**Background**

Builders of distribution cabinets need a hand-operated switch that interrupts and isolates a three-phase feeder. The product is a three-pole switch-disconnector on the mounting plate, worked by a removable handle outside the side wall. Fitters lock a feeder off by taking the handle away. We expect to sell 50,000 a year.

We are a switchgear works with our own press shop, thermoplastic and thermoset moulding and assembly. Regular suppliers turn, die cast, extrude, sinter, cold head, coil springs, saw tube, cut sheet insulation, weld, plate and powder coat.

**Goals**

- 100 A at 690 V, 50 Hz, and 5 kA short-time, to IEC 60947-3.
- At most 10 W of heat at 100 A.
- Isolation visible, with at least 16 mm of open gap in each pole.
- On and off a quarter turn apart, handle upright at on. It comes off only at off.
- A handle let go must not leave the contacts standing where they make or break.
- At most 60 N at the handle's end.
- The end bears 100 N in any direction without lasting bend. 150 N against a welded pole breaks nothing.
- 20,000 cycles.
- Works cost at most 18 euros.

**Constraints**

- Mounting plate: four M6 bolts, 162.5 mm apart along the shaft and 50 mm across. Shaft axis 55 mm above the plate.
- Side wall: sheet up to 3 mm, outer face 123 mm from the middle of the bolt pattern, 30 mm opening, three M5 bolts on a 75 mm circle.
- Terminals for M6 lugs 15 mm wide, poles 37.5 mm apart.
- At most 130 mm over the terminals, and 115 mm above the plate inside the cabinet.
- The handle stays within 175 mm of the shaft's axis, with 25 mm between grip and wall for a gloved hand.
- At most 1.35 kg with handle.
- At least 10 mm creepage from live parts to earthed metal.
- Used inside a closed cabinet at up to 40 °C; the switch itself needs no sealing.

**Design reasoning**

**Two gaps per pole, and no pivot in the circuit**

A hinged knife blade opens one gap and carries its current through a pivot or a braid, which is one more joint to heat. I use a bridge instead: a pair of blades turns with the shaft and joins two fixed contacts. Each pole then breaks twice. At off the blades stand upright, about 11 mm from each contact, so a pole opens by about 22 mm.

The fixed contacts are 15 x 3 mm copper bars that run out as terminals. At 100 A they carry 100/45 = 2.2 A/mm², and 3.2 A/mm² at the notch that keys them into the housing. The copper of one pole, some 95 mm long with about 42 mm² on average, has about 40 µΩ and gives 0.4 W. The 10 W limit therefore leaves about 3 W a pole for the two sliding joints, so these decide the heat. I silver plate and grease the bars and press each blade end on with about 30 N.

Stainless leaves, 0.8 mm thick, give that force. A shouldered rivet sets their distance, so the riveting press doesn't set the contact force. Pegs hold an open pair 2 mm apart. The bars are 3 mm thick, which leaves 0.5 mm a side for wear. Bevels 2.5 mm wide on bars and blades let the pair climb on.

**Where the arc goes**

The blade tips leave the bars at a radius of 26 mm, away from the faces that carry current at on. Five notched steel plates per break, from 21 to 38 mm radius, split the arc. They stand between cheeks of vulcanised fibre. The height limit leaves 60 mm above the axis, and the chutes use 40.5 mm of it. Flat die-cut cheeks and lids suit the cost limit better than a moulded chute that must survive the arc.

**A housing in slices**

A tray with a lid would be easy to fill, but its joint would cut through every pole barrier and shaft bearing. I slice the housing across the shaft instead: two end sections and two equal middle ones, with 3 mm webs between poles. The material is BMC, a glass-filled thermoset, compression moulded along the shaft with all openings toward a joint or an end face.

Two M4 tie rods clamp the stack. They are earthed, so 9 mm spigots sheath them at each joint. The path from contact to rod is about 1.3 + 9 + 1.1 = 11.4 mm. Each bar stands 0.2 mm proud of its seat, so the rods clamp it too.

For the feet I compare a steel tray with two end brackets. In the same 1.5 mm sheet, a tray of 176.5 x 75 mm weighs 156 g and replaces only 30 g of feet. That takes a 1.22 kg switch to 1.35 kg and leaves no slack, so two equal brackets win.

**A shaft without metal**

A steel shaft through three poles would need insulating from each blade. I plug moulded pieces of flame-retardant glass-filled polyamide into each other: three carriers and a cam. With 150 N on the handle against a welded pole, a coupling bears 23 Nm. Six keys at 9.6 mm radius take 400 N each, about 27 MPa. Lugs at both ends of the shaft stop it against the housing.

**Not stopping at the break**

A stored-energy drive would make the speed independent of the hand, but its latch and second set of moving parts don't fit the cost. I use an over-centre detent. Two sprung rollers ride on the cam, with the crest 21 degrees from on. The contacts part at about 33 degrees, where the springs already drive toward off, with an estimated 0.5 to 0.8 Nm after friction. Each spring has 16.1 N/mm. It is pressed 5 mm at on, for 80 N, and 7.3 mm on the crest, for 118 N.

**The lever and its steel**

I estimate the closing torque at 5.4 Nm greased and 7.3 Nm dry. At 60 N, the dry figure needs at least 122 mm of lever. The handle is 160 mm along its arm and its end lies 153 mm from the axis, which gives 48 N.

A straight arm would leave 11 mm between its end and the wall. Leaning it out by 18 degrees leaves at least 31 mm behind the part past its collar, which the hand holds.

Inside the glass-filled polyamide lies an S355 core, 14 x 5 mm. With 100 N along the shaft it sees 14.1 Nm / 58 mm³ = 243 MPa, against 355. At 4 mm thick it would see 379 MPa. The tang welded into it has a neck of 15 x 6 mm. At 23 Nm its shear is 165 MPa, against 205; a 5 mm tang would reach 230.

**Through the wall, and captive when on**

A sleeve joins shaft and tang. A coupling machined from bar costs too much here, so I press flutes into soft steel tube, 27 x 2 mm. They key onto the shaft's cross at one end and the tang at the other, and shut a small PBT catch in between. Its barb drops into a dimple in the tang and holds the handle home with about 12 N.

Two discs clamp the cabinet wall. The outer one is dished and has a keyhole. The 21 mm tang passes it only at off; turned, its shoulders lie 2 mm a side behind the 17 mm hole.

Tang and keyhole alone would also take the handle half a turn wrong. At on it would then hang down and could be taken for off. So I weld a steel block, 6 x 6 x 4 mm, to the tang's plain face, opposite the dimple. The right way round it lies free between two flutes. The wrong way round it meets the end of the catch, and the handle stops 14 mm short. The tang then still fills the keyhole and can't turn. The catch's arm, 7 x 2 mm and 26 mm long, should buckle only at about 600 N while friction holds its tip on the block. If the tip slides, a quarter of that is enough, about 150 N, and a hand can push that hard. A test alone doesn't answer that: the block needs a lip that keeps the tip from sliding off, which isn't in the model yet. Then the stop has to be tested with a hard push.

**Volume, processes and bought parts**

At 50,000 a year, dies and moulds pay. Brackets, contacts, blades, leaves, plates and discs are pressed. Rivets and rollers are cold headed, and shaft pieces, plungers and catch are injection moulded. The grip is moulded over its welded steel. Tie rods, nuts, washers and spring washers are standard M4 parts.

**Building it along the shaft**

1. The left bracket takes the end carrier, left section, rods and nuts.
2. Each riveted blade pack is pushed onto two contacts and into its carrier, and the next section closes the pole. The next carrier then plugs into the one before.
3. Plungers, rollers and springs go into the right section. A fork holds them back while the cam enters, then bracket and nuts follow.
4. The six chutes snap in, and the sleeve and flat disc slide on.
5. In the cabinet the dished disc is bolted on, and the handle plugs in at off.

**Check against the brief**

- 690 V, 100 A, 5 kA: to be tested to IEC 60947-3.
- Heat, 10 W, in a closed cabinet at 40 °C: to be tested. Nothing is sealed.
- Visible isolation, 16 mm of gap: met, about 22 mm in two gaps. From the front the upright blades and one gap of each pole can be seen; a chute covers the other.
- Quarter turn, handle upright at on and captive until off: met with the handle the right way round. Half a turn wrong, it stops 14 mm short and can't turn; whether the catch's arm bears a hard push there stays open until the block has its lip and is tested.
- Not left at the break: to be tested. Friction can hold the shaft between about 10 and 29 degrees from on, but there the blades still press on the flats of their contacts, at 29 degrees only with a corner. The heat at 100 A has to be measured in that position too.
- Hand force, 60 N: 48 N dry by estimate, to be tested.
- 100 N in any direction: to be tested. Along the shaft I estimate 370 MPa at one sharp root corner of the tang, above its 355 MPa yield. That peak is local: 15.3 Nm at 45 degrees to the 15 x 6 mm neck gives 10.8 Nm / 225 mm³ + 10.8 Nm / 90 mm³ = 168 MPa, so the neck as a whole should spring back.
- 150 N against a welded pole: to be tested.
- 20,000 cycles: to be tested. The rollers load the polyamide crest close to its limit, and the detent springs reach 890 MPa shear, against the 940 I allow.
- Cost, 18 euros: not costed. Fluted tube, flat fibre parts and the simple detent serve it.
- Plate, wall and lug interfaces: met. The feet take M6 bolts at 162.5 x 50 mm, with the axis at 55 mm. The dished disc sits at 123 mm with three M5 holes on a 75 mm circle, and the 27 mm sleeve passes the 30 mm opening. The bars are 15 mm wide with 6.4 mm holes, 37.5 mm apart.
- 130 mm over terminals: met, 117 mm.
- 115 mm above the plate: met, 100 mm at the flat disc.
- Handle within 175 mm: met, under 160 mm.
- Hand room, 25 mm: met, at least 31 mm.
- Mass, 1.35 kg: met, about 1.2 kg.
- Creepage, 10 mm: met, about 11.4 mm at the rods.

I accept some trade-offs. Closing speed is the hand's. The feet let the switch shift only 0.5 mm each way on its M6 bolts, so the cabinet must be drilled that well. Three chutes face the plate and come out only with the switch unbolted. At off the dead blades stand 8 mm proud of the housing.

design.py (build123d, millimetres) builds the pieces and their assembly, and ends with product, the parts list, where each made piece names the folder of its shop programs. Its other words: bodies: what moves as one, the first standing still; joins: how the copies of a body hold; joints: a tree, each at 0 in the pose drawn; after: joints that move first; holds_by: the pair that keeps a setting, or hand, or load; stops: copies that meet at the end of a range; followers: pushed along until they touch; springs: their two ends; order: each copy with the way it comes from, and how far; show: about six seconds of the product at work; stands: false if it is held, hung or bolted down; mounted: what a wall, door or bench holds; comes_out: pulls right out; part_of: the larger machine; limbs: a latch, tab or flap that bends as part of its piece; yearly: how many are made in a year; spec: the ratings, loads, sizes and flows of such a product; turn: leaves its place by turning; aside: pushed off its place meanwhile; tools: tool points with their payload. Part 1 of 2:

FILE: design.py
"""Three-pole rotary knife switch-disconnector, 100 A 690 V, with a removable side handle."""
from math import cos, radians, tan

from build123d import *


# Housing sections, brackets, shaft pieces and discs are built with z along the shaft, x across and y up.
PITCH, AXIS_H = 37.5, 55
POLES = (-PITCH, 0, PITCH)
DRAFT = 0.6
SLOPE = tan(radians(DRAFT))
PLAY = 0.15  # a side, at seats
RUN = 0.3  # at running fits
ON_FLOOR = (Align.CENTER, Align.CENTER, Align.MIN)

# Fixed contacts
BAR_W, BAR_T, BAR_IN, BAR_OUT = 15, 3, 17, 58.5  # 2.2 A a mm2, 3.2 at the notch; at 0, two breaks of 11 in each pole
BAR_HOLE, BAR_HOLE_AT = 6.4, 51  # for a cable lug on an M6 bolt
BEVEL_W, BEVEL_ANGLE = 2.5, 22  # lead-in on contacts and blades: a pair that stands 1.5 aside still enters
BEVEL_H = BEVEL_W * tan(radians(BEVEL_ANGLE))
HORN = [(24, 13.5), (BAR_IN, -1)]  # the blades' tips leave this edge last, and it leads the arc up to the first plate
NOTCH_FLOOR, HEEL_W, HEEL_END = 3, 6, -13.5  # notch and heel key the bar in the wall against the lug bolt's torque
NIP = 0.2  # a bar stands this proud of its seat, so the tie rods clamp it

# Housing
BODY_L, BODY_W, BODY_H, BODY_R, WALL = 140, 78, 36, 2, 2.5
WEB = 3  # wall between two poles
SEAT_SIDE, LID_SIDE = (PITCH + BAR_T) / 2 - NIP, (PITCH - BAR_T) / 2  # from a web to the two joints
END_WEB = 1.5 * PITCH
END_SIDE = BODY_L / 2 - END_WEB
ROOM = 27  # half width of a contact chamber
CATCH_W, CATCH_H, CATCH_AT = 2, 0.8, -4  # ramp that stands in the notch of a chute's tongue
CATCH_LEAD, CATCH_BACK = 4, 0.6  # about 5 N pushes a chute in, 20 N pulls it out; the tongue is strained 1%
POCKET_W, POCKET_H = 4, 12  # cores the side wall under a bar
WINDOW_W, WINDOW_END, WINDOW_R = 11, -27.5, 1.5
HOOD_R = 19  # round bosses that cover the shaft on both sides of a window
MOUTH_W, MOUTH_AT, LEDGE = 26.3, 8, 13.5  # opening and seat of a chute
RELIEF_W, RELIEF = 27.3, (18, 32)  # lets the staked tabs of the lowest plates into the opening
ROD_AT, ROD_D, ROD_L, ROD_HOLE = (33, 8), 4, 160, 4.5
SPIGOT_D, SPIGOT_L = 7.4, 9  # sheathes a rod across each joint: 11 of creepage

# Brackets
FOOT_L, BRACKET_W, BRACKET_T, BRACKET_R, BRACKET_TOP = 176.5, 75, 1.5, 1.5, 16
SLOT_X, SLOT_Y, SLOT_W = 162.5, 50, 7  # for four M6 bolts in the mounting plate, which also earth brackets and rods

# Shaft: three carriers and a cam
DRUM_D, COLLAR_D, COLLAR_END, SHAFT_END = 26, 25, 74, 88
JOURNAL_D, HOLLOW_D, FORK_D, TIP_HOLLOW_D = 21.5, 12.5, 17, 10.8
PACK, DRUM_BACK, DRUM_MOUTH = 5.5, -10.5, 13  # from the middle of a pole
FORK_FLOOR, FORK_R = -6.1, 1.2
KEYS, KEY_PITCH, KEY_W, LEAD_IN = 3, 30, 2.6, 0.5  # on each prong, to the next piece: they bear 150 N on the handle against a welded pole
KEYWAY_W, KEYWAY_AT = 3.05, FORK_D / 2 - RUN - PLAY
FORK_PLAY = PLAY + SLOPE * (DRUM_MOUTH + PACK)  # at the mouth, so that the draft leaves PLAY at the floor
CROSS_D, CLIP_D, CLIP_W, CLIP_AT = 22.7, 18.6, 2, 85  # drive end, with the clip groove for a fixed handle
PIP_D, PIP_H = 7, 2
SWING = 90

# Over-centre detent and stops. The crest passes 21 degrees from I, with the blades still on their flats up to 29;
# from there on the springs throw the shaft to 0, so it can't be left at the break (33 degrees).
CAM_X, CAM_L = 2 * PITCH, END_SIDE - WEB / 2
CAM_FACE = BODY_L / 2 - RUN - CAM_X  # the lugs run against the bracket
CAM_BAND = (CAM_FACE - CAM_L, CAM_FACE + 2 * RUN)
LOBE = [(7.1, 0), (6.3, -11.4), (-4.3, -7.5), (-6.6, 0)]  # x along the lugs: foot at I, crest, knee, foot at 0
RAMP_R, CREST_R, VALLEY_R = 11, 2, 2
CAM_HOLLOW, CREST_TURN = (14.2, 11.4), -32  # an oval core that reaches into the lobes
LUG_R, LUG_W, LUG_TURN = 15.2, 4, 38
LUG_ROOT_W, LUG_ROOT_L = 11.5, 12
END_FACE = PITCH + RUN - BODY_L / 2  # the end carrier's lugs run against the other bracket
ROLLER_D, ROLLER_L, TRUNNION_D = 6, 8, 2.5
ROLLER_AT, ROLLER_DROP, ROLLER_RANGE = 13.2, 1.5, [-3, 2.5]
PLUNGER_W, PLUNGER_H, PLUNGER_NOSE, PLUNGER_SEAT, PLUNGER_END = 9.7, CAM_L - RUN, 1.2, 4.8, 19
SPRING_D, SPRING_WIRE, SPRING_COILS, SPRING_FREE = 9.2, 1.5, 7, 23.5  # 80 N at I, 118 on the crest, 34 at 0
CHANNEL_W, CHANNEL_END = PLUNGER_W + RUN + PLAY, BODY_W / 2 - WALL
SPRING_L = CHANNEL_END - ROLLER_AT - PLUNGER_SEAT

# Moving contacts
BLADE_L, BLADE_W, BLADE_T, BLADE_R = 52, 14, 2, 1.5
WAIST_L, WAIST_W = 23.6, 11.2  # lies between a carrier's prongs
PEG_D, PEG_H, PEG_AT = 3, 1, 9  # hold an open pair 2 apart, which leaves 0.5 a side for wear
RIVET_D, TENON_D, HEAD_D, HEAD_H = 3, 2, 3.2, 0.8  # its shoulders set the leaves' distance, and so the contact force
LEAF_W, LEAF_T, LEAF_FLAT, LEAF_REACH, LEAF_R, LEAF_HOLE = WAIST_W, 0.8, 4, 22.5, 6, 2.2
LEAF_ANGLE, LEAF_FREE = 3.7, 3.8  # as fitted, and how much further it is bent, for 30 N a tip

# Arc chutes
CHUTE_W, CHUTE_TOP, CHUTE_BACK, FIBRE = 25.8, 40.5, 39, 1.5
CHUTE_IN = CHUTE_W - 2 * FIBRE
CHUTE_FRONT, TONGUE_BACK = MOUTH_AT + 2 * PLAY, ROOM - 2 * PLAY
TONGUE_W, TONGUE_ROOT, TONGUE_END = 4.5, 9, -8
LID_L, LID_AT, LID_TAB, LID_TAB_PITCH = 30, 37.5, 5, 18
PLATE_T, PLATE_IN, PLATE_OUT = 1, 21, 38
PLATE_ANGLES = [34 + 8 * k for k in range(5)]
PLATE_NOTCH = [(8, PLATE_IN), (5, 27), (1, 29), (1, 32)]
TAB_AT, TAB_W, TAB_HEAD, TAB_HEAD_H = (29, 35.5), 2, 3.4, 0.3

# Sleeve and wall discs
SLEEVE_D, SLEEVE_WALL, SLEEVE_L = 27, 2, 59
SLEEVE_X, SLEEVE_BORE = COLLAR_END + SLEEVE_L / 2, SLEEVE_D - 2 * SLEEVE_WALL
FLUTE_R, FLUTE_IN, FLUTE_BLEND, LOBE_R = 5, 6.75, 2.75, 0.85  # a flute's radius outside and inside; its blends
SHAFT_FLUTE_AT, SHAFT_FLUTE_L = 15, 20
TANG_FLUTE_AT, TANG_FLUTE_L = 14, 22
DISC_D, DISC_T, DISC_X, DISC_PCD, DISC_HOLE = 90, 1.5, 123, 75, 5.5  # three M5 bolts through the cabinet's wall
DISH_FOOT_D, DISH_TOP_D, DISH_H, DISH_R = 44, 31, 10.5, 3
DISC_BORE, KEYHOLE_D, END_FLOAT = SLEEVE_D + 2 * RUN, 17, 0.5

# Catch that holds the handle home in the sleeve; at a modulus of 9 GPa, about 12 N pulls it out. From the sleeve's middle
BASE_BACK, BASE_FRONT = -3.6, 1.1
EAR_W, EAR_T, EAR_AT, EAR_END = 6.5, 2, 9.3, 12  # the flutes are pressed onto two ears, which end short of the tang
JAW_W, JAW_T, JAW_END, JAW_GAP = 7.5, 2, 27.5, 0.5
BARB_AT, DIMPLE_D, DRILL_POINT = 24, 4, 118
DIMPLE_H = DIMPLE_D / 2 / tan(radians(DRILL_POINT / 2))

# Handle
TANG_W, TANG_L, TANG_T, NECK_W, TANG_TURN = 21, 15, 6, 15, 45
BLOCK_W, BLOCK_T = 6, 4  # on the tang's plain face: passes the keyhole's round, but not the catch's jaw
SHOULDER_X = COLLAR_END + SLEEVE_L - 1  # inside the sleeve, 1.5 clear of the keyhole
NECK_SLOT = (NECK_W + 2 * PLAY, TANG_T + 2 * PLAY)
HUB_X, HUB_D, HUB_T = DISC_X + DISH_H + DISC_T + END_FLOAT, 33, 12
FACE_T = 2
DIMPLE_AT = SLEEVE_X + BARB_AT - HUB_X
CORE_T, CORE_W, CORE_L, CORE_HEAD_D, CORE_BEND_R = 5, 14, 106, 27, 5
PLUG = 2  # the tang ends this deep in the core's slot, which the weld fills flush
HANDLE_L, CORE_AT, BEND_AT, LEAN = 160, 7.5, 16, 18
ARM_L, COLLAR_AT, STEP_AT = HANDLE_L - BEND_AT, 61, 108
ARM = [(-5, 20, 10), (COLLAR_AT, 20, 11), (ARM_L, 31, 18)]  # along the arm, width, thickness
CROWN, BEAD_W, BEAD_H, RECESS_GAP, SKIN = 3, 2, 1.5, 6.5, 1.2
PIN_HOLES = [(28, 5), (90, 7)]  # along the arm, diameter: where the mould holds the core
EDGE_HOLE = 2.5
ARM_PLANE = Location((0, BEND_AT, CORE_AT), (LEAN, 0, 0))
TANG_PLANE = Rot(0, 0, TANG_TURN + 180) * Rot(90, 0, 0)

# Standard parts
WASHER_D, WASHER_BORE, WASHER_T = 9, 4.3, 0.8
LOCK_D, LOCK_BORE, LOCK_T = 7.6, 4.1, 0.9
NUT_AF, NUT_H = 7, 3.2


def drafted(sketch, z0, z1, angle=DRAFT):
    """A sketch drawn out from z0 to z1, narrowing by the mould's draft."""
    way = (0, 0, z1 - z0)
    prisms = [Solid.extrude(face, way) for face in sketch.faces()]
    return [Pos(0, 0, z0) * prism.draft(prism.faces().sort_by(Axis.Z)[1:-1], Plane((0, 0, 0), z_dir=way), angle) for prism in prisms]


def pin(d, z0, z1, slope=SLOPE):
    """A round that is d across at z0 and narrows toward z1."""
    length = abs(z1 - z0)
    return Solid.make_cone(d / 2, d / 2 - slope * length, length, Plane((0, 0, z0), (1, 0, 0), (0, 0, z1 - z0)))


def span(x0, x1, y0, y1, mode=Mode.ADD):
    """A rectangle by its sides."""
    return Polygon((x0, y0), (x1, y0), (x1, y1), (x0, y1), align=None, mode=mode)


def both_sides():
    """Housing and shaft are the same after half a turn."""
    return PolarLocations(0, 2)


def block(length, bore):
    """Housing from the middle of a web to a joint or end face, with the shaft's bore and the rods' holes."""
    with BuildSketch() as outline:
        RectangleRounded(BODY_W, BODY_H, BODY_R)
    with BuildPart() as body:
        add(drafted(outline, 0, length))
        add(pin(bore, 0, length, -SLOPE), mode=Mode.SUBTRACT)
        with both_sides(), Locations(ROD_AT):
            add(pin(ROD_D + RUN, 0, length, -SLOPE), mode=Mode.SUBTRACT)
    return body.part


def shell(length, bore):
    """A block, hollowed down to the web."""
    with BuildSketch() as rooms:
        Rectangle(2 * ROOM, BODY_H - 2 * WALL)
        with both_sides(), Locations((ROD_AT[0], -POCKET_H / 2)):
            Rectangle(POCKET_W, POCKET_H)
        fillet(rooms.vertices(), 1)
    with BuildPart() as body:
        add(block(length, bore))
        add(drafted(rooms, length, WEB / 2), mode=Mode.SUBTRACT)
    return body.part


def hood(bore, bearing_l):
    """Stands on the web: a bearing, then a cover round the drum as far as the window."""
    top = (PITCH - WINDOW_W) / 2
    with BuildSketch() as outline:
        Circle(HOOD_R)
        with both_sides():  # blunts the corner under the outer wall
            span(-DRUM_D / 2, 0, 0, HOOD_R)
        Rectangle(BODY_W, BODY_H - 1, mode=Mode.INTERSECT)
    with BuildPart() as boss:
        add(drafted(outline, 0, top))
        add(pin(bore, 0, top, -SLOPE), mode=Mode.SUBTRACT)
        if bearing_l:
            add(pin(DRUM_D + 2 * RUN, bearing_l, top, -SLOPE), mode=Mode.SUBTRACT)
    return boss.part


def catch():
    """Bends a chute's tongue aside as it goes in, then stands in its notch."""
    low, top = (PITCH - MOUTH_W) / 2, (PITCH - CHUTE_W) / 2 + CATCH_H
    with BuildSketch() as foot:
        span(ROOM - CATCH_W, ROOM + 1, CATCH_AT - CATCH_BACK, CATCH_AT + CATCH_LEAD)
    with BuildPart() as ramp:
        add(drafted(foot, 0, top + 1))
        for rise, run in ((top - low, CATCH_LEAD), (low - top, CATCH_BACK)):
            split(bisect_by=Plane((0, CATCH_AT, top), z_dir=(0, rise, run)), keep=Keep.BOTTOM)
    return ramp.part


def tongue_guide():
    """Leads a chute's tongue in along the side wall, and keeps it from slipping sideways off its catch."""
    root, face = HOOD_R - WALL, TONGUE_BACK - TONGUE_W - RUN - PLAY
    with BuildSketch() as rib:
        Polygon((root, CATCH_AT), (face, CATCH_AT), (face, 0), (root, TONGUE_ROOT), align=None)
    return drafted(rib, 0, (PITCH - CHUTE_IN) / 2 + CATCH_H)


def half_chamber(length, bore, bearing_l):
    """A shell with its hood and its share of the two windows and the two chute seats."""
    with BuildPart() as window:
        with BuildSketch() as side:
            span(WINDOW_END, MOUTH_AT + 1, LEDGE, BODY_H)
        add(drafted(side, length, (PITCH - WINDOW_W) / 2))
        fillet(window.edges().group_by(Axis.Z)[0].sort_by(Axis.X)[0], WINDOW_R)
    with BuildPart() as body:
        add(shell(length, bore))
        for (x0, x1), width in (((MOUTH_AT, BODY_W), MOUTH_W), (RELIEF, RELIEF_W)):
            with BuildSketch(mode=Mode.PRIVATE) as mouths:
                with both_sides():
                    span(x0, x1, ROD_AT[1], BODY_H)
                RectangleRounded(BODY_W + 1, 2 * LEDGE, 3, mode=Mode.SUBTRACT)
            add(drafted(mouths, length, (PITCH - width) / 2), mode=Mode.SUBTRACT)
        with both_sides():
            add(window, mode=Mode.SUBTRACT)
            add([catch(), *tongue_guide()])
        add(hood(bore, bearing_l))
    return body.part


def seat_half(bore, bearing_l):
    """The half chamber that takes the two fixed contacts and carries the spigots."""
    with BuildPart() as body:
        add(half_chamber(SEAT_SIDE, bore, bearing_l))
        with BuildSketch(Plane.XY.offset(SEAT_SIDE)):
            with both_sides():
                add(contact_outline())
            offset(amount=PLAY)
        extrude(amount=NIP - BAR_T, mode=Mode.SUBTRACT)
        with both_sides(), Locations(ROD_AT):
            add(pin(SPIGOT_D, SEAT_SIDE, SEAT_SIDE + SPIGOT_L))
            add(pin(ROD_D + RUN + 2 * SLOPE * SEAT_SIDE, SEAT_SIDE, SEAT_SIDE + SPIGOT_L, -SLOPE), mode=Mode.SUBTRACT)
    return body.part


def lid_half():
    """The half chamber that shuts a pole, with sockets for the spigots; it opens toward -z."""
    with BuildPart() as body:
        add(half_chamber(LID_SIDE, JOURNAL_D + PLAY, PITCH / 2 - DRUM_MOUTH - RUN))
        with both_sides(), Locations(ROD_AT):
            add(pin(SPIGOT_D + 2 * PLAY, LID_SIDE, LID_SIDE - SPIGOT_L - RUN), mode=Mode.SUBTRACT)
        mirror(about=Plane.XY, mode=Mode.REPLACE)
    return body.part


def end_block(bore, hub_d):
    """A block under a bracket, with two sectors whose ends stop the shaft's lugs."""
    inside, side = BODY_H / 2 - WALL, -LUG_W / 2 - PLAY / 3
    with BuildSketch() as lug_room:
        with PolarLocations(0, 2, LUG_TURN):
            span(side, BODY_H, side, BODY_H)
        Circle(inside, mode=Mode.INTERSECT)
        Circle(hub_d / 2 + RUN)
    with BuildSketch() as pockets:
        with both_sides():
            span(inside + 1, ROOM, CHANNEL_W / 2 + WALL - ROLLER_DROP, inside)
            span(inside + 1, CHANNEL_END, -inside, -CHANNEL_W / 2 - WALL - ROLLER_DROP)
        fillet(pockets.vertices(), 1)
    with BuildSketch() as channels:  # guide the detent's plungers and springs at the right end, and core out the left
        with both_sides(), Locations((0, -ROLLER_DROP)):
            span(0, CHANNEL_END + SLOPE * CAM_L, -CHANNEL_W / 2, CHANNEL_W / 2)
        Circle(hub_d / 2, mode=Mode.SUBTRACT)
    with BuildPart() as body:
        add(block(END_SIDE, bore))
        add(drafted(lug_room, END_SIDE, END_SIDE - CAM_L - 2 * RUN), mode=Mode.SUBTRACT)
        add(drafted(channels, END_SIDE, WEB / 2), mode=Mode.SUBTRACT)
        add(drafted(pockets, END_SIDE, WEB / 2), mode=Mode.SUBTRACT)
    return body.part


def make_left_section():
    bore = DRUM_D - 2 * SLOPE * END_SIDE + RUN + PLAY
    with BuildPart() as section:
        add(end_block(bore, DRUM_D))
        mirror(about=Plane.XY, mode=Mode.REPLACE)
        add(seat_half(bore, 0))
    return section.part


def make_middle_section():
    with BuildPart() as section:
        add(lid_half())
        add(seat_half(JOURNAL_D + PLAY, PITCH / 2 + DRUM_BACK - RUN))
    return section.part


def make_right_section():
    with BuildPart() as section:
        add(end_block(JOURNAL_D + PLAY, COLLAR_D))
        add(lid_half())
    return section.part


def lugs():
    """Each end of the shaft has its own stop, so a hand that leans on the stop doesn't load the carriers' keys."""
    with BuildSketch() as bar:
        Rectangle(BODY_H, LUG_W, rotation=LUG_TURN)
        Circle(LUG_R, mode=Mode.INTERSECT)
    return bar.sketch


def keys(width, inner):
    """The keys or keyways of both prongs, from the radius inner outward."""
    with BuildSketch() as teeth:
        with both_sides(), PolarLocations(0, KEYS, 90 - KEY_PITCH * (KEYS - 1) / 2, KEY_PITCH * KEYS):
            span(inner, DRUM_D / 2, -width / 2, width / 2)
    return teeth.sketch


def drum(back, floor, *more):
    """A carrier's fork: the blades lie in its slot, the next journal on the keys in its mouth."""
    with BuildSketch() as socket:
        Circle(JOURNAL_D / 2)
        add(keys(KEY_W, KEYWAY_AT), mode=Mode.SUBTRACT)
    with BuildPart() as slot:
        with BuildSketch() as mouth:
            Rectangle(BODY_H, WAIST_W + 2 * FORK_PLAY)
        add(drafted(mouth, DRUM_MOUTH, FORK_FLOOR))
        fillet(slot.edges().filter_by(Axis.X).group_by(Axis.Z)[0], FORK_R)
    with BuildPart() as body:
        add([pin(DRUM_D, back, DRUM_MOUTH), *more])
        add(pin(FORK_D, DRUM_MOUTH, floor), mode=Mode.SUBTRACT)
        add(slot, mode=Mode.SUBTRACT)
        add(drafted(socket, DRUM_MOUTH, PACK - RUN), mode=Mode.SUBTRACT)
        add(pin(JOURNAL_D - 1, DRUM_MOUTH, DRUM_MOUTH - 2 * LEAD_IN, 2), mode=Mode.SUBTRACT)
    return body.part


def journal(root):
    """The neck that runs in a web and plugs into the drum of the pole before."""
    with BuildPart() as body:
        add(pin(JOURNAL_D - 2 * SLOPE * (DRUM_BACK - root), root, PACK - PITCH))
        chamfer(body.edges().sort_by(Axis.Z)[0], LEAD_IN)
        add(drafted(keys(KEYWAY_W, KEYWAY_AT), PACK - PITCH, DRUM_MOUTH + RUN - PITCH), mode=Mode.SUBTRACT)
    return body.part


def cross():
    """The drive's section: a round with four flutes."""
    with BuildSketch() as section:
        Circle(CROSS_D / 2)
        with PolarLocations(SHAFT_FLUTE_AT, 4, 45):
            Circle(FLUTE_IN + PLAY, mode=Mode.SUBTRACT)
        fillet(section.vertices(), LOBE_R)
    return section.sketch


def drive_end():
    """The cross on each end of the shaft, from the collar outward."""
    length = SHAFT_END - COLLAR_END
    with BuildPart() as body:
        add(drafted(cross(), 0, length))
        with BuildSketch(Plane.XY.offset(CLIP_AT - COLLAR_END)):
            Circle(CROSS_D)
            Circle(CLIP_D / 2, mode=Mode.SUBTRACT)
        extrude(amount=CLIP_W / 2, both=True, mode=Mode.SUBTRACT)
        add(pin(PIP_D, length, length + PIP_H, 0.5))
        add(pin(TIP_HOLLOW_D, 0, length - CLIP_W), mode=Mode.SUBTRACT)
    return body.part


def make_carrier():
    floor = -PACK - HEAD_H - RUN
    with BuildPart() as carrier:
        add(drum(DRUM_BACK, floor))
        add(journal(DRUM_BACK))
        add(pin(HOLLOW_D, PACK - PITCH, floor - WEB), mode=Mode.SUBTRACT)
    return carrier.part


def make_end_carrier():
    collar = PITCH - COLLAR_END
    with BuildPart() as carrier:
        add(drum(END_FACE, collar + WALL, pin(COLLAR_D, END_FACE, collar), *drafted(lugs(), END_FACE, END_FACE + CAM_L)))
        with Locations(Location((0, 0, collar), (180, 0, 0))):
            add(drive_end())
        add(pin(TIP_HOLLOW_D, collar, collar + WALL, -SLOPE), mode=Mode.SUBTRACT)
    return carrier.part


def cam_outline():
    """Two lobes, each with a short flank to I and a long ramp to 0, and between them the roots of the lugs."""
    with BuildSketch() as lobe:
        with BuildLine():
            Polyline(*LOBE[2:], *LOBE[:2])
            RadiusArc(LOBE[1], LOBE[2], RAMP_R)
        make_face()
        fillet(lobe.vertices().sort_by(Axis.Y)[:2], CREST_R)
    with BuildSketch() as profile:
        with both_sides():
            add(lobe)
            Polygon((0, -LUG_ROOT_W / 2), (LUG_ROOT_L, -LUG_W / 2), (LUG_ROOT_L, LUG_W / 2), (0, LUG_ROOT_W / 2), align=None)
        fillet(profile.vertices().sort_by_distance((0, 0))[:4], VALLEY_R)
    return Rot(0, 0, LUG_TURN) * profile.face()


def make_cam():
    """Closes the third pole, and carries the detent's lobes, stop lugs and a drive end. Its origin is one pitch past that pole."""
    (back, front), collar = CAM_BAND, COLLAR_END - CAM_X
    with BuildSketch() as hollow:
        SlotOverall(*CAM_HOLLOW, rotation=CREST_TURN)
    with BuildPart() as cam:
        add(journal(back))
        extrude(Pos(0, 0, back) * cam_outline(), front - back, dir=(0, 0, 1))
        add(drafted(lugs(), CAM_FACE, back))
        add(pin(COLLAR_D, front, collar))
        add(drafted(hollow, PACK - PITCH, collar), mode=Mode.SUBTRACT)
        with Locations((0, 0, collar)):
            add(drive_end())
    return cam.part


def make_bracket():
    """Stands on the plate at y = -AXIS_H, with its foot toward +z."""
    foot = (FOOT_L - BODY_L) / 2
    with BuildPart() as bracket:
        with BuildSketch(Plane.YZ) as side:
            span(-AXIS_H, BRACKET_TOP, 0, BRACKET_T)
            span(-AXIS_H, BRACKET_T - AXIS_H, 0, foot)
            fillet(side.vertices().sort_by_distance((BRACKET_T - AXIS_H, BRACKET_T))[0], BRACKET_R)
            fillet(side.vertices().sort_by_distance((-AXIS_H, 0))[0], BRACKET_R + BRACKET_T)
        extrude(amount=BRACKET_W / 2, both=True)
        with BuildSketch():
            Circle(DRUM_D / 2)
            with GridLocations(2 * ROD_AT[0], 2 * ROD_AT[1], 2, 2):  # one bracket serves both ends
                Circle(ROD_HOLE / 2)
        extrude(amount=BRACKET_T, mode=Mode.SUBTRACT)
        with BuildSketch(Plane.XZ.offset(AXIS_H)):
            with Locations((0, foot)), GridLocations(SLOT_Y, 0, 2, 1):
                SlotCenterToCenter(FOOT_L - SLOT_X, SLOT_W, rotation=90)
        extrude(amount=-BRACKET_T, mode=Mode.SUBTRACT)
    return bracket.part


def contact_outline():
    edge, wall = BAR_W / 2, ROOM - PLAY
    with BuildSketch() as bar:
        Polygon(*HORN, (BAR_IN, -edge), (BAR_OUT, -edge), (BAR_OUT, edge), (BODY_W / 2, edge),
                (BODY_W / 2, NOTCH_FLOOR), (wall, NOTCH_FLOOR), (wall, HORN[0][1]), align=None)
        span(ROD_AT[0] - HEEL_W / 2, ROD_AT[0] + HEEL_W / 2, HEEL_END, 0)
        fillet(bar.vertices(), BAR_T / 2)
        with Locations((BAR_HOLE_AT, 0)):
            Circle(BAR_HOLE / 2, mode=Mode.SUBTRACT)
    return bar.face()


def bevel(y, z):
    """What the lead-in takes off a bar's corner."""
    return Polygon((y - BEVEL_W, z), (y, z - BEVEL_H), (y, z), align=None)


def make_fixed_contact():
    tip, nose = map(Vector, HORN)
    way = (nose - tip).normalized()
    with BuildPart() as contact:
        extrude(contact_outline(), BAR_T / 2, both=True)
        with BuildSketch(Plane(nose, x_dir=(way.Y, -way.X, 0), z_dir=way)):
            bevel(0, BAR_T / 2)
            mirror(about=Plane.XZ)
        extrude(amount=2 * BAR_W, both=True, mode=Mode.SUBTRACT)
    return contact.part


def blade_outline():
    with BuildSketch() as blade:
        Circle(BLADE_L / 2)
        Rectangle(BODY_W, BLADE_W, mode=Mode.INTERSECT)
        fillet(blade.vertices().filter_by(lambda v: abs(v.Y) > 1), BLADE_R)
        Circle(RIVET_D / 2 + PLAY, mode=Mode.SUBTRACT)
        with both_sides():
            span(-WAIST_L / 2, WAIST_L / 2, WAIST_W / 2, BLADE_W, Mode.SUBTRACT)
    return blade.face()


def make_blade():
    """Its contact face is at z = BLADE_T."""
    with BuildPart() as blade:
        extrude(blade_outline(), BLADE_T)
        with BuildSketch(Plane.YZ):
            bevel(BLADE_W / 2, BLADE_T)
            mirror(about=Plane.YZ)
        extrude(amount=BLADE_L / 2, both=True, mode=Mode.SUBTRACT)
        with GridLocations(2 * PEG_AT, 0, 2, 1):  # half-sheared pegs
            Cylinder(PEG_D / 2, BLADE_T + PEG_H, align=ON_FLOOR)
            Cylinder(PEG_D / 2, PEG_H, align=ON_FLOOR, mode=Mode.SUBTRACT)
    return blade.part


def make_leaf_spring():
    """Its back is at z = 0, under the rivet's head; its tips press on the blade over the fixed contacts."""
    rise = (LEAF_REACH - LEAF_FLAT) * tan(radians(LEAF_ANGLE))
    with BuildPart() as leaf:
        with BuildSketch(Plane.XZ):
            with BuildLine():
                FilletPolyline((-LEAF_REACH, rise), (-LEAF_FLAT, 0), (LEAF_FLAT, 0), (LEAF_REACH, rise), radius=LEAF_R + LEAF_T)
                offset(amount=LEAF_T, side=Side.LEFT)
            make_face()
        extrude(amount=LEAF_W / 2, both=True)
        Hole(LEAF_HOLE / 2)
    return leaf.part


def make_rivet(head=HEAD_D):
    """A shouldered rivet. Its two tenons are spread over the leaves to the diameter head."""
    with BuildPart() as rivet:
        Cylinder(RIVET_D / 2, PACK - LEAF_T, align=ON_FLOOR)
        Cylinder(TENON_D / 2, PACK, align=ON_FLOOR)
        with Locations((0, 0, PACK)):
            Cylinder(head / 2, HEAD_H * (HEAD_D / head) ** 2, align=ON_FLOOR)
        mirror(about=Plane.XY)
    return rivet.part


def cheek_outline():
    seat = LEDGE + PLAY
    with BuildSketch() as cheek:
        Polygon((CHUTE_FRONT, CHUTE_TOP), (CHUTE_FRONT, BODY_H / 2), (TONGUE_BACK - TONGUE_W, TONGUE_ROOT),
                (TONGUE_BACK - TONGUE_W, TONGUE_END), (TONGUE_BACK, TONGUE_END), (TONGUE_BACK, seat), (CHUTE_BACK, seat), (CHUTE_BACK, CHUTE_TOP), align=None)
        span(ROOM - CATCH_W - RUN, ROOM, CATCH_AT - CATCH_BACK, CATCH_AT + CATCH_LEAD, Mode.SUBTRACT)
        with Locations((CHUTE_FRONT + LID_L / 2, LID_AT + FIBRE / 2)), GridLocations(LID_TAB_PITCH, 0, 2, 1):
            Rectangle(LID_TAB + 2 * PLAY, FIBRE + PLAY, mode=Mode.SUBTRACT)
        with Locations([Rot(0, 0, angle) * Pos(r, 0) for angle in PLATE_ANGLES for r in TAB_AT]):
            Rectangle(TAB_W + 2 * PLAY, PLATE_T + PLAY, mode=Mode.SUBTRACT)
    return cheek.face()


def make_chute_cheek():
    with BuildPart() as cheek:
        extrude(cheek_outline(), FIBRE / 2, both=True)
    return cheek.part


def lid_outline():
    with BuildSketch() as lid:
        Rectangle(LID_L, CHUTE_IN)
        with GridLocations(LID_TAB_PITCH, 0, 2, 1):
            Rectangle(LID_TAB, CHUTE_W)
    return lid.face()


def make_chute_lid():
    with BuildPart() as lid:
        extrude(lid_outline(), FIBRE / 2, both=True)
    return lid.part


def plate_outline(head=TAB_HEAD):
    """x runs outward from the shaft. The tabs' ends are spread to the width head."""
    high = TAB_HEAD_H * TAB_HEAD / head
    with BuildSketch() as plate:
        span(PLATE_IN, PLATE_OUT, -CHUTE_IN / 2, CHUTE_IN / 2)
        with Locations([(r, 0) for r in TAB_AT]):
            Rectangle(TAB_W, CHUTE_W)
            with GridLocations(0, CHUTE_W + high, 1, 2):
                Rectangle(head, high)
        Polygon(*[(r, -w) for w, r in PLATE_NOTCH], *[(r, w) for w, r in PLATE_NOTCH[::-1]], align=None, mode=Mode.SUBTRACT)
        fillet(plate.vertices().group_by(Axis.X)[0], 1.5 * PLATE_T)
        fillet(plate.vertices().group_by(Axis.X)[-1], PLATE_T)
    return plate.face()


def make_arc_plate(head=TAB_HEAD):
    with BuildPart() as plate:
        extrude(plate_outline(head), PLATE_T / 2, both=True)
    return plate.part


def fluted(d, flute_r, blend):
    """The sleeve's outside or its bore: a round with four flutes from each end."""
    with BuildPart() as body:
        Cylinder(d / 2, SLEEVE_L, rotation=(0, 0, 10))
        for end, flute_at, flute_l, turn in ((-1, SHAFT_FLUTE_AT, SHAFT_FLUTE_L, 0), (1, TANG_FLUTE_AT, TANG_FLUTE_L, TANG_TURN)):
            with BuildPart(mode=Mode.PRIVATE) as flute:
                with BuildSketch(Plane.XZ):
                    SlotCenterToCenter(2 * flute_l, 2 * flute_r, rotation=90)
                    split(bisect_by=Plane.YZ)
                revolve(axis=Axis.Z)
            with Locations((0, 0, end * SLEEVE_L / 2)), PolarLocations(flute_at, 4, 45 + turn):
                add(flute, mode=Mode.SUBTRACT)
        skin = body.faces().sort_by(SortBy.AREA)[-1]
        fillet([e for e in skin.edges() if abs(e.center().Z) < SLEEVE_L / 2 - 1 and any(e in f.edges() for f in body.faces() if f != skin)], blend)
    return body.part


def make_sleeve():
    with BuildPart() as sleeve:
        add(fluted(SLEEVE_D, FLUTE_R, FLUTE_BLEND))
        add(fluted(SLEEVE_BORE, FLUTE_IN, LOBE_R + PLAY), mode=Mode.SUBTRACT)
    return sleeve.part


def dimple(short=0):
    """The drill's point in one face of the tang; with its tip cut short, it is the catch's barb."""
    high, spread = DIMPLE_H + JAW_GAP, DIMPLE_D / 2 / DIMPLE_H
    return Solid.make_cone(spread * short, spread * high, high - short, Plane.XY.offset(TANG_T / 2 - DIMPLE_H + short))


def catch_window():
    """The room through the catch's base and along its jaw, for the core that forms the barb's back."""
    with BuildSketch() as window:
        Rectangle(JAW_W + 1, TANG_T + 2 * JAW_GAP)
    return drafted(window, BASE_BACK, BARB_AT)[0]


def make_handle_catch():
    """Its base is shut in between the two sets of flutes, and its ears keep it from turning and tipping. Its jaw lies beside the tang, with a barb in the dimple."""
    with BuildSketch() as jaw:
        span(-JAW_W / 2, JAW_W / 2, 0, TANG_T / 2 + JAW_GAP + JAW_T)
    with BuildSketch() as ears:
        with PolarLocations(EAR_AT, 2):
            Rectangle(EAR_T, EAR_W)
    with BuildPart() as body:
        add([pin(SLEEVE_BORE - RUN, BASE_BACK, BASE_FRONT), *drafted(jaw, BASE_FRONT, JAW_END), *drafted(ears, BASE_FRONT, EAR_END)])
        add(pin(SLEEVE_BORE - 2 * WALL, BASE_BACK, BASE_FRONT - WEB), mode=Mode.SUBTRACT)
        add([catch_window(), catch_window().mirror(Plane.XY.offset(BARB_AT))], mode=Mode.SUBTRACT)
        chamfer(body.edges().group_by(Axis.Z)[-1].sort_by(Axis.Y)[0], LEAD_IN)
        with Locations(Location((0, 0, BARB_AT), (-90, 0, 0))):
            add(dimple(PLAY))
    return body.part


def disc_outline():
    with BuildSketch() as disc:
        Circle(DISC_D / 2)
        Circle(DISC_BORE / 2, mode=Mode.SUBTRACT)
        with PolarLocations(DISC_PCD / 2, 3):
            Circle(DISC_HOLE / 2, mode=Mode.SUBTRACT)
    return disc.face()


def make_flat_disc():
    with BuildPart() as disc:
        extrude(disc_outline(), DISC_T)
    return disc.part


def keyhole():
    """Lets the tang through at 0 only."""
    with BuildSketch() as hole:
        Circle(KEYHOLE_D / 2)
        Rectangle(TANG_W + 1, TANG_T + 1, rotation=TANG_TURN + SWING)
    return hole.face()


def dish_section(rim):
    """The dished disc's sheet, from its axis out to the radius rim."""
    with BuildSketch() as sheet:
        with BuildLine() as line:
            Polyline((0, DISH_H), (DISH_TOP_D / 2, DISH_H), (DISH_FOOT_D / 2, 0), (rim, 0))
            fillet(line.vertices().sort_by(Axis.X)[1], DISH_R)
            fillet(line.vertices().sort_by(Axis.X)[-2], DISH_R + DISC_T)
            offset(amount=DISC_T, side=Side.LEFT)
        make_face()
    return Plane.XZ * sheet.face()


def make_dished_disc():
    with BuildPart() as disc:
        revolve(dish_section(DISC_D / 2), Axis.Z)
        with BuildSketch():
            add(keyhole())
            with PolarLocations(DISC_PCD / 2, 3):
                Circle(DISC_HOLE / 2)
        extrude(amount=DISH_H + DISC_T, mode=Mode.SUBTRACT)
    return disc.part


def tang_outline():
    """y runs along the shaft from the hub's face; the shoulders turn behind the dish."""
    shoulder = SHOULDER_X - HUB_X
    with BuildSketch() as tang:
        span(-TANG_W / 2, TANG_W / 2, shoulder - TANG_L, shoulder)
        fillet(tang.vertices().group_by(Axis.Y)[0], TANG_T / 4)
        span(-NECK_W / 2, NECK_W / 2, shoulder, CORE_AT + CORE_T / 2 - PLUG)
    return tang.face()


def make_tang():
    with BuildPart() as tang:
        extrude(tang_outline(), TANG_T / 2, both=True)
        with Locations((0, DIMPLE_AT)):  # for the catch
            add(dimple(), mode=Mode.SUBTRACT)
    return tang.part


def make_tang_block():
    """Meets the end of the catch's jaw if the handle is half a turn wrong, while the tang still fills the keyhole."""
    with BuildPart() as stop:
        Box(BLOCK_W, BLOCK_W, BLOCK_T, align=ON_FLOOR)
    return stop.part


def face_outline():
    with BuildSketch() as face:
        Circle(HUB_D / 2)
        Rectangle(*NECK_SLOT, rotation=TANG_TURN, mode=Mode.SUBTRACT)
    return face.face()


def make_hub_face():
    with BuildPart() as face:
        extrude(face_outline(), FACE_T)
    return face.part


def make_handle_core():
    """The steel lever inside the grip."""
    with BuildPart() as core:
        with BuildSketch(Plane.YZ):
            with BuildLine():
                under = CORE_AT - CORE_T / 2
                knee = Vector(BEND_AT + CORE_T / 2 * tan(radians(LEAN / 2)), under)
                tip = (ARM_PLANE * Pos(0, CORE_L, -CORE_T / 2)).position
                FilletPolyline((0, under), knee, (tip.Y, tip.Z), radius=CORE_BEND_R + CORE_T)
                offset(amount=CORE_T, side=Side.LEFT)
            make_face()
        extrude(amount=CORE_W / 2, both=True)
        with Locations((0, 0, CORE_AT)):
            Cylinder(CORE_HEAD_D / 2, CORE_T)
            Box(*NECK_SLOT, CORE_T, rotation=(0, 0, TANG_TURN), mode=Mode.SUBTRACT)
    return core.part


def flare(inset=0):
    """The arm past its collar, seen square on, with its crowned end."""
    low, high = (ARM[1][1] / 2, COLLAR_AT), (ARM[2][1] / 2, ARM_L - CROWN)
    with BuildSketch() as plan:
        with BuildLine():
            Polyline((-high[0], high[1]), (-low[0], low[1]), low, high)
            ThreePointArc(high, (0, ARM_L), (-high[0], high[1]))
        make_face()
        fillet(plan.vertices().group_by(Axis.Y)[-1], 4)
        if inset:
            offset(amount=-inset, kind=Kind.INTERSECTION)
    return plan.sketch


def half_arm():
    """The arm on one side of the mould's parting: collar, two long recesses and a deep pocket past the core."""
    top, skin = ARM[2][2], CORE_T / 2 + SKIN
    recess_w = ARM[1][1] - 2 * WALL - 1
    with BuildSketch() as shank:
        span(-ARM[0][1] / 2, ARM[0][1] / 2, ARM[0][0], COLLAR_AT)
    with BuildSketch() as collar:
        with Locations((0, COLLAR_AT)):
            SlotOverall(ARM[1][1] + 2 * BEAD_H, BEAD_W)
    with BuildSketch() as recesses:
        add(flare(WALL))
        span(-HUB_D, HUB_D, 0, COLLAR_AT + RECESS_GAP, Mode.SUBTRACT)
        fillet(recesses.vertices().group_by(Axis.Y)[0], recess_w / 2)
        with Locations((0, COLLAR_AT / 2)):
            RectangleRounded(recess_w, COLLAR_AT - 2 * RECESS_GAP, 5)
    with BuildSketch() as pocket:
        add(flare(WALL + RUN))
        span(-HUB_D, HUB_D, 0, STEP_AT, Mode.SUBTRACT)
    with BuildPart() as arm:
        for plan, (s0, _, t0), (s1, _, t1) in zip((shank, flare()), ARM, ARM[1:]):
            with BuildPart() as length:
                add(drafted(plan, 0, top, 2))
                split(bisect_by=Plane((0, s0, t0 / 2), z_dir=(0, (t0 - t1) / 2, s1 - s0)), keep=Keep.BOTTOM)
                fillet([e for e in length.faces().sort_by(Axis.Z)[-1].edges() if abs(e.center().Y - COLLAR_AT) > 1], 1)
        add(drafted(collar, 0, ARM[1][2] / 2 + BEAD_H, 2))
        add(drafted(recesses, top / 2, skin, 1), mode=Mode.SUBTRACT)
        add(drafted(pocket, skin, WALL / 2, 1), mode=Mode.SUBTRACT)
        for along, d in PIN_HOLES:
            with Locations((0, along)):
                add(pin(d, skin, CORE_T / 2, 0.7), mode=Mode.SUBTRACT)
    return arm.part


def edge_pin(side, length):
    """A mould pin that centres the core by its edge."""
    return ARM_PLANE * Pos(0, PIN_HOLES[1][0]) * Rot(0, 90 * side, 0) * pin(EDGE_HOLE, CORE_W / 2, length, -SLOPE)


def grip_outside():
    """The grip with its steel in it. z runs along the shaft from the hub's face."""
    with BuildPart() as grip:
        Cylinder(HUB_D / 2, HUB_T, align=ON_FLOOR)
        fillet(grip.edges().sort_by(Axis.Z)[-1], 1)
        with Locations(ARM_PLANE, ARM_PLANE * Rot(0, 180, 0)):
            add(half_arm())
        add([edge_pin(side, HUB_D) for side in (-1, 1)], mode=Mode.SUBTRACT)
    return grip.part


def make_grip():
    with BuildPart() as grip:
        add(grip_outside())
        add(make_handle_core(), mode=Mode.SUBTRACT)
        Cylinder(HUB_D / 2, FACE_T, align=ON_FLOOR, mode=Mode.SUBTRACT)
        Box(*NECK_SLOT, CORE_AT + CORE_T / 2, rotation=(0, 0, TANG_TURN), align=ON_FLOOR, mode=Mode.SUBTRACT)
    return grip.part


def ring(d, bore, high):
    with BuildPart() as body:
        Cylinder(d / 2, high, align=ON_FLOOR)
        Hole(bore / 2)
    return body.part


def rod(d, length):
    with BuildPart() as body:
        Cylinder(d / 2, length, align=ON_FLOOR)
        chamfer(body.edges().filter_by(GeomType.CIRCLE), d / 10)
    return body.part


def make_detent_spring():
    return ring(SPRING_D, SPRING_D - 2 * SPRING_WIRE, SPRING_L)


def make_roller():
    with BuildPart() as roller:
        Cylinder(ROLLER_D / 2, ROLLER_L)
        Cylinder(TRUNNION_D / 2, PLUNGER_H - RUN)
    return roller.part


def make_plunger():
    """z runs outward from the roller's axis. Two cheeks bear its trunnions, two legs flank the spring and guide it."""
    reach = (ROLLER_D / 2 - RUN) / cos(radians(45))
    with BuildSketch() as head:
        Rectangle(PLUNGER_W, PLUNGER_H)
    with BuildSketch() as legs:
        add(head)
        Rectangle(BODY_H, SPRING_D + RUN, mode=Mode.SUBTRACT)
    with BuildSketch() as gap:
        Rectangle(BODY_H, ROLLER_L + RUN)
    with BuildPart() as plunger:
        add(drafted(head, PLUNGER_SEAT, -PLUNGER_NOSE))
        add(drafted(legs, PLUNGER_SEAT, PLUNGER_END))
        add(drafted(gap, -PLUNGER_NOSE, ROLLER_D / 2 + RUN), mode=Mode.SUBTRACT)
        for side in (-1, 1):
            split(bisect_by=Plane((0, 0, -reach), z_dir=(side, 0, 1)))
        with BuildSketch(Plane.XZ), Locations((0, -PLUNGER_NOSE - PLAY / 2)):
            SlotCenterToCenter(2 * PLUNGER_NOSE, TRUNNION_D + PLAY, rotation=90)
        extrude(amount=PLUNGER_H, both=True, mode=Mode.SUBTRACT)
    return plunger.part


def make_tie_rod():
    return rod(ROD_D, ROD_L).mirror(Plane.XY)


def make_washer():
    return ring(WASHER_D, WASHER_BORE, WASHER_T)


def make_spring_washer():
    with BuildPart() as washer:
        add(ring(LOCK_D, LOCK_BORE, LOCK_T))
        with Locations(Location((LOCK_D / 2, 0, LOCK_T / 2), (30, 0, 0))):
            Box(LOCK_D / 2, RUN, 4 * LOCK_T, mode=Mode.SUBTRACT)
    return washer.part


def make_nut():
    with BuildPart() as nut:
        with BuildSketch():
            RegularPolygon(NUT_AF / 2, 6, major_radius=False)
            Circle(ROD_D / 2, mode=Mode.SUBTRACT)
        extrude(amount=NUT_H)
        add(rod(1.24 * NUT_AF, NUT_H), mode=Mode.INTERSECT)
    return nut.part


def at(x, turn=0):
    """A place on the shaft's axis, turned about it."""
    return Plane((x, 0, AXIS_H), (0, 1, 0), (1, 0, 0)).location * Rot(0, 0, turn)

FLIP = Rot(0, 180, 0)
SIDES = (0, 180)
BREAKS = [at(x, turn) for x in POLES for turn in SIDES]
ROD_SEATS = [at(0, turn) * Pos(ROD_AT) * Rot(0, end, 0) * Pos(0, 0, BODY_L / 2 + BRACKET_T) for end in (180, 0) for turn in SIDES]
DETENT_X = (BODY_L - CAM_L) / 2
PLUNGERS = [at(DETENT_X, turn) * Pos(ROLLER_AT, -ROLLER_DROP) * Plane.YZ.location for turn in SIDES]

if __name__ == "__main__":
    middle, bracket, carrier, contact = make_middle_section(), make_bracket(), make_carrier(), make_fixed_contact()
    blade, leaf, rivet = make_blade(), make_leaf_spring(), make_rivet()
    cheek, lid, plate = make_chute_cheek(), make_chute_lid(), make_arc_plate()
    roller, plunger, spring, tie_rod = make_roller(), make_plunger(), make_detent_spring(), make_tie_rod()
    washer, spring_washer, nut = make_washer(), make_spring_washer(), make_nut()
    assembly = Compound(children=[
        at(-END_WEB) * make_left_section(),  # Left section-1
        *[at(x) * middle for x in (-PITCH / 2, PITCH / 2)],  # Middle section
        at(END_WEB) * make_right_section(),  # Right section-1
        at(-BODY_L / 2) * FLIP * bracket,  # Bracket-1
        at(BODY_L / 2) * bracket,  # Bracket-2
        *[at(ROD_L / 2, turn) * Pos(ROD_AT) * tie_rod for turn in SIDES],  # Tie rod
        *[seat * washer for seat in ROD_SEATS],  # Washer
        *[seat * Pos(0, 0, WASHER_T) * spring_washer for seat in ROD_SEATS],  # Spring washer
        *[seat * Pos(0, 0, WASHER_T + LOCK_T) * nut for seat in ROD_SEATS],  # Nut
        *[place * contact for place in BREAKS],  # Fixed contact
        at(-PITCH) * make_end_carrier(),  # End carrier-1
        *[at(x) * carrier for x in POLES[1:]],  # Carrier
        at(CAM_X) * make_cam(),  # Cam-1
        *[at(x) * Rot(0, side, 0) * Pos(0, 0, -BAR_T / 2 - BLADE_T) * blade for x in POLES for side in SIDES],  # Blade
        *[at(x) * Rot(0, side, 0) * Pos(0, 0, -PACK) * leaf for x in POLES for side in SIDES],  # Leaf spring
        *[at(x) * rivet for x in POLES],  # Rivet
        *[place * Rot(90, 0, 0) * roller for place in PLUNGERS],  # Roller
        *[place * plunger for place in PLUNGERS],  # Plunger
        *[place * Pos(0, 0, PLUNGER_SEAT) * spring for place in PLUNGERS],  # Detent spring
        *[place * Pos(0, 0, way * (CHUTE_W - FIBRE) / 2) * cheek for place in BREAKS for way in (-1, 1)],  # Chute cheek
        *[place * Pos(CHUTE_FRONT + LID_L / 2, LID_AT + FIBRE / 2) * Rot(90, 0, 0) * lid for place in BREAKS],  # Chute lid
        *[place * Rot(0, 0, angle) * Rot(90, 0, 0) * plate for place in BREAKS for angle in PLATE_ANGLES],  # Arc plate
        at(SLEEVE_X) * make_sleeve(),  # Sleeve-1
        at(SLEEVE_X, TANG_TURN) * make_handle_catch(),  # Handle catch-1
        at(DISC_X - DISC_T) * make_flat_disc(),  # Flat disc-1
        at(DISC_X) * make_dished_disc(),  # Dished disc-1
        at(HUB_X) * TANG_PLANE * make_tang(),  # Tang-1
        at(HUB_X) * TANG_PLANE * Pos(0, SHOULDER_X - TANG_L + BLOCK_W / 2 - HUB_X, -TANG_T / 2 - BLOCK_T) * make_tang_block(),  # Tang block-1
        at(HUB_X) * make_hub_face(),  # Hub face-1
        at(HUB_X) * make_handle_core(),  # Handle core-1
        at(HUB_X) * make_grip(),  # Grip-1
    ])


def copies(name, *numbers):
    return [f"{name}-{n}" for n in numbers]


def put(names, way=(1, 0, 0), travel=40):
    return {"put": names, "from": way, "travel": travel}


def made(folder, material, finish, **more):
    return {"folder": folder, "material": material, "finish": finish, **more}


def in_channel(side, out):
    return [DETENT_X, side * out, AXIS_H - side * ROLLER_DROP]


def detent(n):
    return {"group": f"detent {n}", "steps": [
        {"put": [f"Plunger-{n}"]}, put([f"Roller-{n}"], (0, (-1) ** n, 0)), put([f"Detent spring-{n}"], (0, -(-1) ** n, 0))]}


def blade_pack(n):
    """Two blades between two leaves, riveted together."""
    return {"group": f"pack {n}", "steps": [
        {"put": [f"Leaf spring-{2 * n - 1}"]}, put([f"Rivet-{n}"]), put([f"Blade-{2 * n - 1}"]), put([f"Blade-{2 * n}"]), put([f"Leaf spring-{2 * n}"])]}


def plates(n):
    return copies("Arc plate", *range(len(PLATE_ANGLES) * (n - 1) + 1, len(PLATE_ANGLES) * n + 1))


def chute(n):
    return {"group": f"chute {n}", "steps": [
        {"put": [f"Chute cheek-{2 * n - 1}"]}, put([*plates(n), f"Chute lid-{n}"]), put([f"Chute cheek-{2 * n}"])]}


def pole(n, *then):
    """The blades go onto the two contacts, and these into the carrier and the open chamber; the next section shuts them in."""
    return [blade_pack(n),
            {"group": f"pole {n}", "steps": [{"put": [f"@pack {n}"]}, put([f"Fixed contact-{2 * n - 1}"], (0, 0, -1)), put([f"Fixed contact-{2 * n}"], (0, 0, 1))]},
            *[put([name], travel=ROD_L) for name in (f"@pole {n}", *then)]]


BEIGE, WHITE, ZINC, LEFT = "#ecc596 plastic", "#eeeae0 plastic", "zinc steel", (-1, 0, 0)
SIX = range(1, 7)
HANDLE = ["Tang-1", "Hub face-1", "Handle core-1", "Grip-1", "Tang block-1"]
DETENTS = [(1, 1), (2, -1)]  # number, side
JAW_ROOT = at(SLEEVE_X, TANG_TURN) * Pos(0, (TANG_T + JAW_T) / 2 + JAW_GAP, BASE_FRONT)
product = {
    "name": "Three-pole switch-disconnector 100 A with removable side handle",
    "yearly": 50000,
    "pieces": {
        "Left section": made("left_section", "BMC", BEIGE),
        "Middle section": made("middle_section", "BMC", BEIGE),
        "Right section": made("right_section", "BMC", BEIGE),
        "Bracket": made("bracket", "mild steel S235", ZINC),
        "Fixed contact": made("fixed_contact", "copper ETP", "silver"),  # greased where the blades run
        "End carrier": made("end_carrier", "PA6-GF30 V0", WHITE),
        "Carrier": made("carrier", "PA6-GF30 V0", WHITE),
        "Cam": made("cam", "PA6-GF30 V0", WHITE),
        "Blade": made("blade", "copper ETP", "copper"),
        "Leaf spring": made("leaf_spring", "stainless spring steel 301", "stainless steel", flexible=True),
        "Rivet": made("rivet", "cold-heading steel C10C", ZINC, set=True),
        "Roller": made("roller", "cold-heading steel C10C", "blackened steel"),  # phosphated and greased
        "Plunger": made("plunger", "PA6-GF30 V0", WHITE),
        "Detent spring": made("detent_spring", "spring steel", "blackened steel"),  # phosphated
        "Chute cheek": made("chute_cheek", "vulcanised fibre", "#8a8880 plastic"),  # bare grey fibre
        "Chute lid": made("chute_lid", "vulcanised fibre", "#24282a plastic"),  # bare black fibre
        "Arc plate": made("arc_plate", "steel DC01", ZINC, set=True),
        "Sleeve": made("sleeve", "steel DC01", ZINC, set=True),  # soft welded tube, fluted with the catch in it
        "Handle catch": made("handle_catch", "PBT-GF30", "black plastic"),
        "Flat disc": made("flat_disc", "steel DC01", ZINC),
        "Dished disc": made("dished_disc", "steel DC01", ZINC),
        "Tang": made("tang", "structural steel S355", ZINC),
        "Tang block": made("tang_block", "mild steel S235", ZINC),
        "Hub face": made("hub_face", "steel DC01", ZINC),
        "Handle core": made("handle_core", "structural steel S355", ZINC),
        "Grip": made("grip", "PA6-GF30", "black plastic"),
        "Tie rod": {"bought": f"ROD M4x{ROD_L}", "finish": "brass"},  # steel with yellow passivated zinc
        "Washer": {"bought": "ISO7089 M4", "finish": "brass"},  # steel with yellow passivated zinc
        "Spring washer": {"bought": "spring lock washer M4, DIN 127 B, 4.1 x 7.6 x 0.9", "material": "spring steel", "finish": ZINC, "grams": 0.2},
        "Nut": {"bought": "ISO4032 M4"},
    },
    "bodies": {
        "frame": ["Bracket-1"],
        # Each coupling has about 1 degree of play each way, and each blade closes in by 0.5 as it leaves the contacts
        "shaft": ["End carrier-1", "Carrier-1", "Carrier-2", "Cam-1", "Sleeve-1", "Handle catch-1", *copies("Blade", *SIX), *copies("Leaf spring", *SIX), *copies("Rivet", 1, 2, 3)],
        "handle": HANDLE,
        **{f"roller {n}": [f"Plunger-{n}", f"Roller-{n}"] for n, _ in DETENTS},
    },
    "joins": [
        ["Tang-1", "Handle core-1", "weld"],  # plug weld
        ["Tang-1", "Hub face-1", "weld"],  # all round the neck, on the side that the grip covers
        ["Tang-1", "Tang block-1", "weld"],
        ["Sleeve-1", "Handle catch-1", "crimp"],
        *[["Grip-1", steel, "overmould"] for steel in HANDLE[:3]],
        *[[f"Rivet-{(n + 1) // 2}", f"Leaf spring-{n}", "stake"] for n in SIX],
        *[[plate, f"Chute cheek-{k}", "stake"] for n in SIX for plate in plates(n) for k in (2 * n - 1, 2 * n)],
        *[[f"Chute cheek-{2 * n - 1 + k}", ["Left section-1", "Middle section-1", "Middle section-2", "Right section-1"][(n - 1) // 2 + k], "snap"] for n in SIX for k in (0, 1)],
    ],
    "joints": [
        # Both rollers hold I and 0, and the contacts' friction helps at I
        {"name": "switch", "type": "hinge", "on": "frame", "moves": "shaft", "at": [0, 0, AXIS_H], "axis": [1, 0, 0], "range": [0, SWING], "holds_by": ["Roller-1", "Cam-1"]},
        {"name": "withdraw", "type": "slide", "on": "shaft", "moves": "handle", "at": [HUB_X, 0, AXIS_H], "axis": [1, 0, 0], "range": [0, 2 * TANG_L], "after": {"switch": SWING}, "comes_out": True,
         "holds_by": ["Handle catch-1", "Tang-1"]},
        *[{"name": f"detent {n}", "type": "slide", "on": "frame", "moves": f"roller {n}", "at": in_channel(side, ROLLER_AT), "axis": [0, side, 0], "range": ROLLER_RANGE} for n, side in DETENTS],
    ],
    "stops": [{"joint": "switch", "at": end, "between": pair} for end in (0, SWING) for pair in (["Cam-1", "Right section-1"], ["End carrier-1", "Left section-1"])],
    "limbs": [{"name": "catch", "of": "Handle catch-1", "box": [[-JAW_W, 0, BASE_FRONT + RUN], [JAW_W, SLEEVE_BORE / 2, SLEEVE_L / 2]],
               "at": JAW_ROOT.position, "axis": -JAW_ROOT.x_axis.direction, "range": [0, 2.8]}],
    "followers": [*[{"joint": f"detent {n}", "between": [f"Roller-{n}", "Cam-1"], "toward": -1} for n, _ in DETENTS],
                  {"joint": "catch", "between": ["catch", "Tang-1"], "toward": -1}],
    "springs": [{"copy": f"Detent spring-{n}", "from": ["frame", in_channel(side, CHANNEL_END)], "to": [f"roller {n}", in_channel(side, CHANNEL_END - SPRING_L)]} for n, side in DETENTS],
